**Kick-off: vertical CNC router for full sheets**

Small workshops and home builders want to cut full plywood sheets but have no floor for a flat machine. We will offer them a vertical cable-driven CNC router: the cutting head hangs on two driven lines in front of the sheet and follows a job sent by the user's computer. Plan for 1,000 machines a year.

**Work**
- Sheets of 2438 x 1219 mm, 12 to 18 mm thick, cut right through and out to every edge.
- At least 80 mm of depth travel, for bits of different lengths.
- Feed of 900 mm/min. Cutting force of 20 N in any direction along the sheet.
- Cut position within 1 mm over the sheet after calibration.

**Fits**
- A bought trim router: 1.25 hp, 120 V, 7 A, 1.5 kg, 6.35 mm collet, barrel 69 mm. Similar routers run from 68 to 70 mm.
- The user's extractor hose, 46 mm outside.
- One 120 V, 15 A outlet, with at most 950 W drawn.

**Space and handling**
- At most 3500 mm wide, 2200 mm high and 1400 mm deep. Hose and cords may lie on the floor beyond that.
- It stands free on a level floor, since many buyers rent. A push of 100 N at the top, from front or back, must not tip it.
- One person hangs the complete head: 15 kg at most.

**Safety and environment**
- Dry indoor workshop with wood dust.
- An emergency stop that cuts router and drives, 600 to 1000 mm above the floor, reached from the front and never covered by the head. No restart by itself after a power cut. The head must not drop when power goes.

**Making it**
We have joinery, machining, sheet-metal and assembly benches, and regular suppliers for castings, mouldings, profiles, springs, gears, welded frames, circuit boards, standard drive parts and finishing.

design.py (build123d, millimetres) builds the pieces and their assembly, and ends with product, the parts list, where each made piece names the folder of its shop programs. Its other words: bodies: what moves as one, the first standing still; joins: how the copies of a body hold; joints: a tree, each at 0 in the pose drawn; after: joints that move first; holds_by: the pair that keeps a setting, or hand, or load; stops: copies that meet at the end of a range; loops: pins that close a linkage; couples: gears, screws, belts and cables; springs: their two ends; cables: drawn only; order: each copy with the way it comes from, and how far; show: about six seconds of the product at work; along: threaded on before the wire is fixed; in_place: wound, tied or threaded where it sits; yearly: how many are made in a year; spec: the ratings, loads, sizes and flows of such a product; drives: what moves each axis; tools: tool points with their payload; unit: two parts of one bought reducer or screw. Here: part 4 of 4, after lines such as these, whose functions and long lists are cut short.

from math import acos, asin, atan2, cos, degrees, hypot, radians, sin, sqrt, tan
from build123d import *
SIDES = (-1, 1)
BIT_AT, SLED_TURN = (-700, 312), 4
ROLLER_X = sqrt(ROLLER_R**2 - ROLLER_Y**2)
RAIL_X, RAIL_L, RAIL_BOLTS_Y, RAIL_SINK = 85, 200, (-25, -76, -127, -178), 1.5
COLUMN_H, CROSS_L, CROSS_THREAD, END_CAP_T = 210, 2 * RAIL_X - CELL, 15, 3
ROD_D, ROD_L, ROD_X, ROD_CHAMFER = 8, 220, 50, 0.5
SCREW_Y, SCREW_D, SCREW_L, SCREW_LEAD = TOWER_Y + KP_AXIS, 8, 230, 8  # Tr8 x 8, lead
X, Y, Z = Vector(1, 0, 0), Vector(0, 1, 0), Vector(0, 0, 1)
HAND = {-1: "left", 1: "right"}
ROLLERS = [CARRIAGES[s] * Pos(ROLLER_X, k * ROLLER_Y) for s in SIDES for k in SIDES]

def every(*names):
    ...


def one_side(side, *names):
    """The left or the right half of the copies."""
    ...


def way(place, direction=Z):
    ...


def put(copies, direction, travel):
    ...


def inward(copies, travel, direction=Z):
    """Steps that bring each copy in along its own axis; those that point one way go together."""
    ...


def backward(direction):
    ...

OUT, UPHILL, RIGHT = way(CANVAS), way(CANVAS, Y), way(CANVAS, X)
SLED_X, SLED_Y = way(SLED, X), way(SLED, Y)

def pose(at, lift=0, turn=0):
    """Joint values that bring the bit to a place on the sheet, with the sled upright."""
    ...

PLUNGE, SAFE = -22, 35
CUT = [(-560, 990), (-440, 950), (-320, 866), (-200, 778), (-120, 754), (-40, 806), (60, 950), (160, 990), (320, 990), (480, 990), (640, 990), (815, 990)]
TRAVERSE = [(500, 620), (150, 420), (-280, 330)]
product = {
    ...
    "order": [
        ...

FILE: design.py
        put("Work sheet-1", OUT, 50), *inward("Sheet screw", 35),
        {"group": "sled", "steps": [
            {"put": ["Disc-1"]},
            put(every("Rail"), OUT, 30),
            put(every("Rail T-nut") + every("Corner T-nut")[:4], backward(SLED_Y), RAIL_L + 10), *inward("Rail bolt", 25), *inward("Rail cap", 10),
            *inward("L-bracket", 20), *inward("Bracket wood screw", 20), *inward("Dust cover", 10), *inward("Cover screw", 15),
            *inward("Hose bracket", 20), *inward("Hose wood screw", 20), *inward("Hose elbow", 30), {"put": ["Hose strap-1"], "in_place": "wound"},
            {"group": "z unit", "steps": [
                {"put": ["Crosspiece-1"]}, put("Crosspiece-2", OUT, 30),
                put(every("Support T-nut", "Small T-nut"), SLED_X, CROSS_L + 10),
                *inward("Column", 30, X), *inward("Column bolt", 30), put(every("Corner T-nut")[4:], backward(OUT), 30),
                {"group": "z slide", "steps": [
                    {"put": every("Lead screw", "Lead nut")}, put("Nut block-1", OUT, SCREW_L), *inward("Nut screw", 15),
                    {"group": "clamp plate", "steps": [{"put": ["Slide plate-1"]}, put("Router clamp-1", SLED_Y, 20), *inward("Clamp bolt", 15)]},
                    put("@clamp plate", SLED_Y, 20), put(every("Bush block"), backward(SLED_Y), 30), *inward("Slide screw", 15),
                    put(every("Rod"), OUT, ROD_L), put(every("Rod support")[:2], backward(OUT), 25), put(every("Rod support")[2:], OUT, 40),
                    put(["Pillow block-1", "Pillow ring-1"], backward(OUT), 30), put(["Pillow block-2", "Pillow ring-2"], OUT, 45)]},
                put("@z slide", SLED_Y, 40), *inward("Support washer", 20), *inward("Support bolt", 20), *inward("Pillow bolt", 15), *inward("Pinch screw", 15), *inward("Pillow grub", 8),
                {"group": "z drive", "steps": [
                    {"put": ["Z motor plate-1"]}, put(every("Z gearbox", "Z encoder", "Z shaft"), backward(OUT), 30), *inward("Z motor bolt", 12),
                    *inward("Motor pulley", 25), *inward("Large grub", 12)]},
                put("@z drive", OUT, 100), *inward("Plate bolt", 12), *inward("Screw pulley", 25), *inward("Small grub", 10),
                {"put": ["Belt-1"], "in_place": "wound"}]},  # it is looped over the pulleys; then the plate is drawn back and its bolts are tightened
            put("@z unit", OUT, 150), *inward("Corner bracket", 30, Y), *inward("Corner bolt", 10),
            *inward("Ring", 240), *inward("Ring bolt", 15), *inward("Ring nut", 10),

            *inward("Carriage", 70, X),
            *[{"put": [tyre, hub], "path": [way(p, -X * ROLLER_X), way(p, Z * 200)]} for tyre, hub, p in zip(every("Roller tyre"), every("Roller hub"), ROLLERS)],
            *inward("Roller washer", 35, -X), *inward("Shoulder bolt", 40), *inward("Roller nut", 15),
            {"put": every("Chain end"), "in_place": "threaded"}, *inward("Cotter", 32),  # the chains are pinned when the sled is hung
            {"group": "router", "steps": [{"put": every("Router barrel", "Router collar", "Router head", "Router spindle", "Collet")}, *inward("Bit", 25, -Z)]},
            put("@router", OUT, 280), put("Clamp jaw-1", SLED_Y, 30), *inward("Jaw bolt", 25),
            *inward("Brick bolt", 115), *inward("Brick", 70, X), *inward("Brick bar", 40), *inward("Wave washer", 40), *inward("Wing nut", 40)]},
        put("@sled", OUT, 100),
        {"put": every("Chain wrap"), "in_place": "wound"}, *inward("Tail spacer", 10), put(every("Chain tail"), OUT, 20), *inward("Small nail", 45),  # end, wrap and tail are one chain
        *[step for s in SIDES for step in (
            {"group": f"{HAND[s]} idler", "steps": [{"put": one_side(s, "Quick link")}, {"put": one_side(s, "Idler sprocket"), "along": one_side(s, "Quick link")[0]}]},
            put(f"@{HAND[s]} idler", OUT, 30))],
        put("Spring-1", OUT, 30),  # it is stretched, and hooked into the quick links
        put(every("Adapter", "Wall plug", "Computer plug"), [0, 0, 1], 50), *inward("Motor plug", 15), *inward("Supply plug", 15), *inward("USB plug", 15), *inward("Mains plug", 20),
        *inward("Z plug", 15), {"put": ["Cable tie-1"], "in_place": "tied"}, *inward(every("Cable clip", "Small clip"), 10), *inward("Clip screw", 20),
    ],
    "show": [
        {"move": {**pose((-660, 650), SAFE), "spindle": 720}, "seconds": 0.6, "steady": True},
        {"move": {**pose(CUT[0], SAFE), "spindle": 1440}, "seconds": 0.6, "steady": True},
        {"move": {"z": PLUNGE, "spindle": 2160}, "seconds": 0.6},
        *[{"move": {**pose(at, PLUNGE), "spindle": 2160 + 360 * k}, "seconds": 0.25, "steady": True} for k, at in enumerate(CUT) if k],
        {"move": {"z": SAFE, "spindle": 2160 + 360 * (len(CUT) + 1)}, "seconds": 0.5},
        *[{"move": pose(at, SAFE), "seconds": 0.35, "steady": True} for at in TRAVERSE],
        {"move": pose(BIT_AT, 0, SLED_TURN), "seconds": 0.5},
    ],
    "spec": {"grams": 80500, "volts": 120, "watts": 950},
}
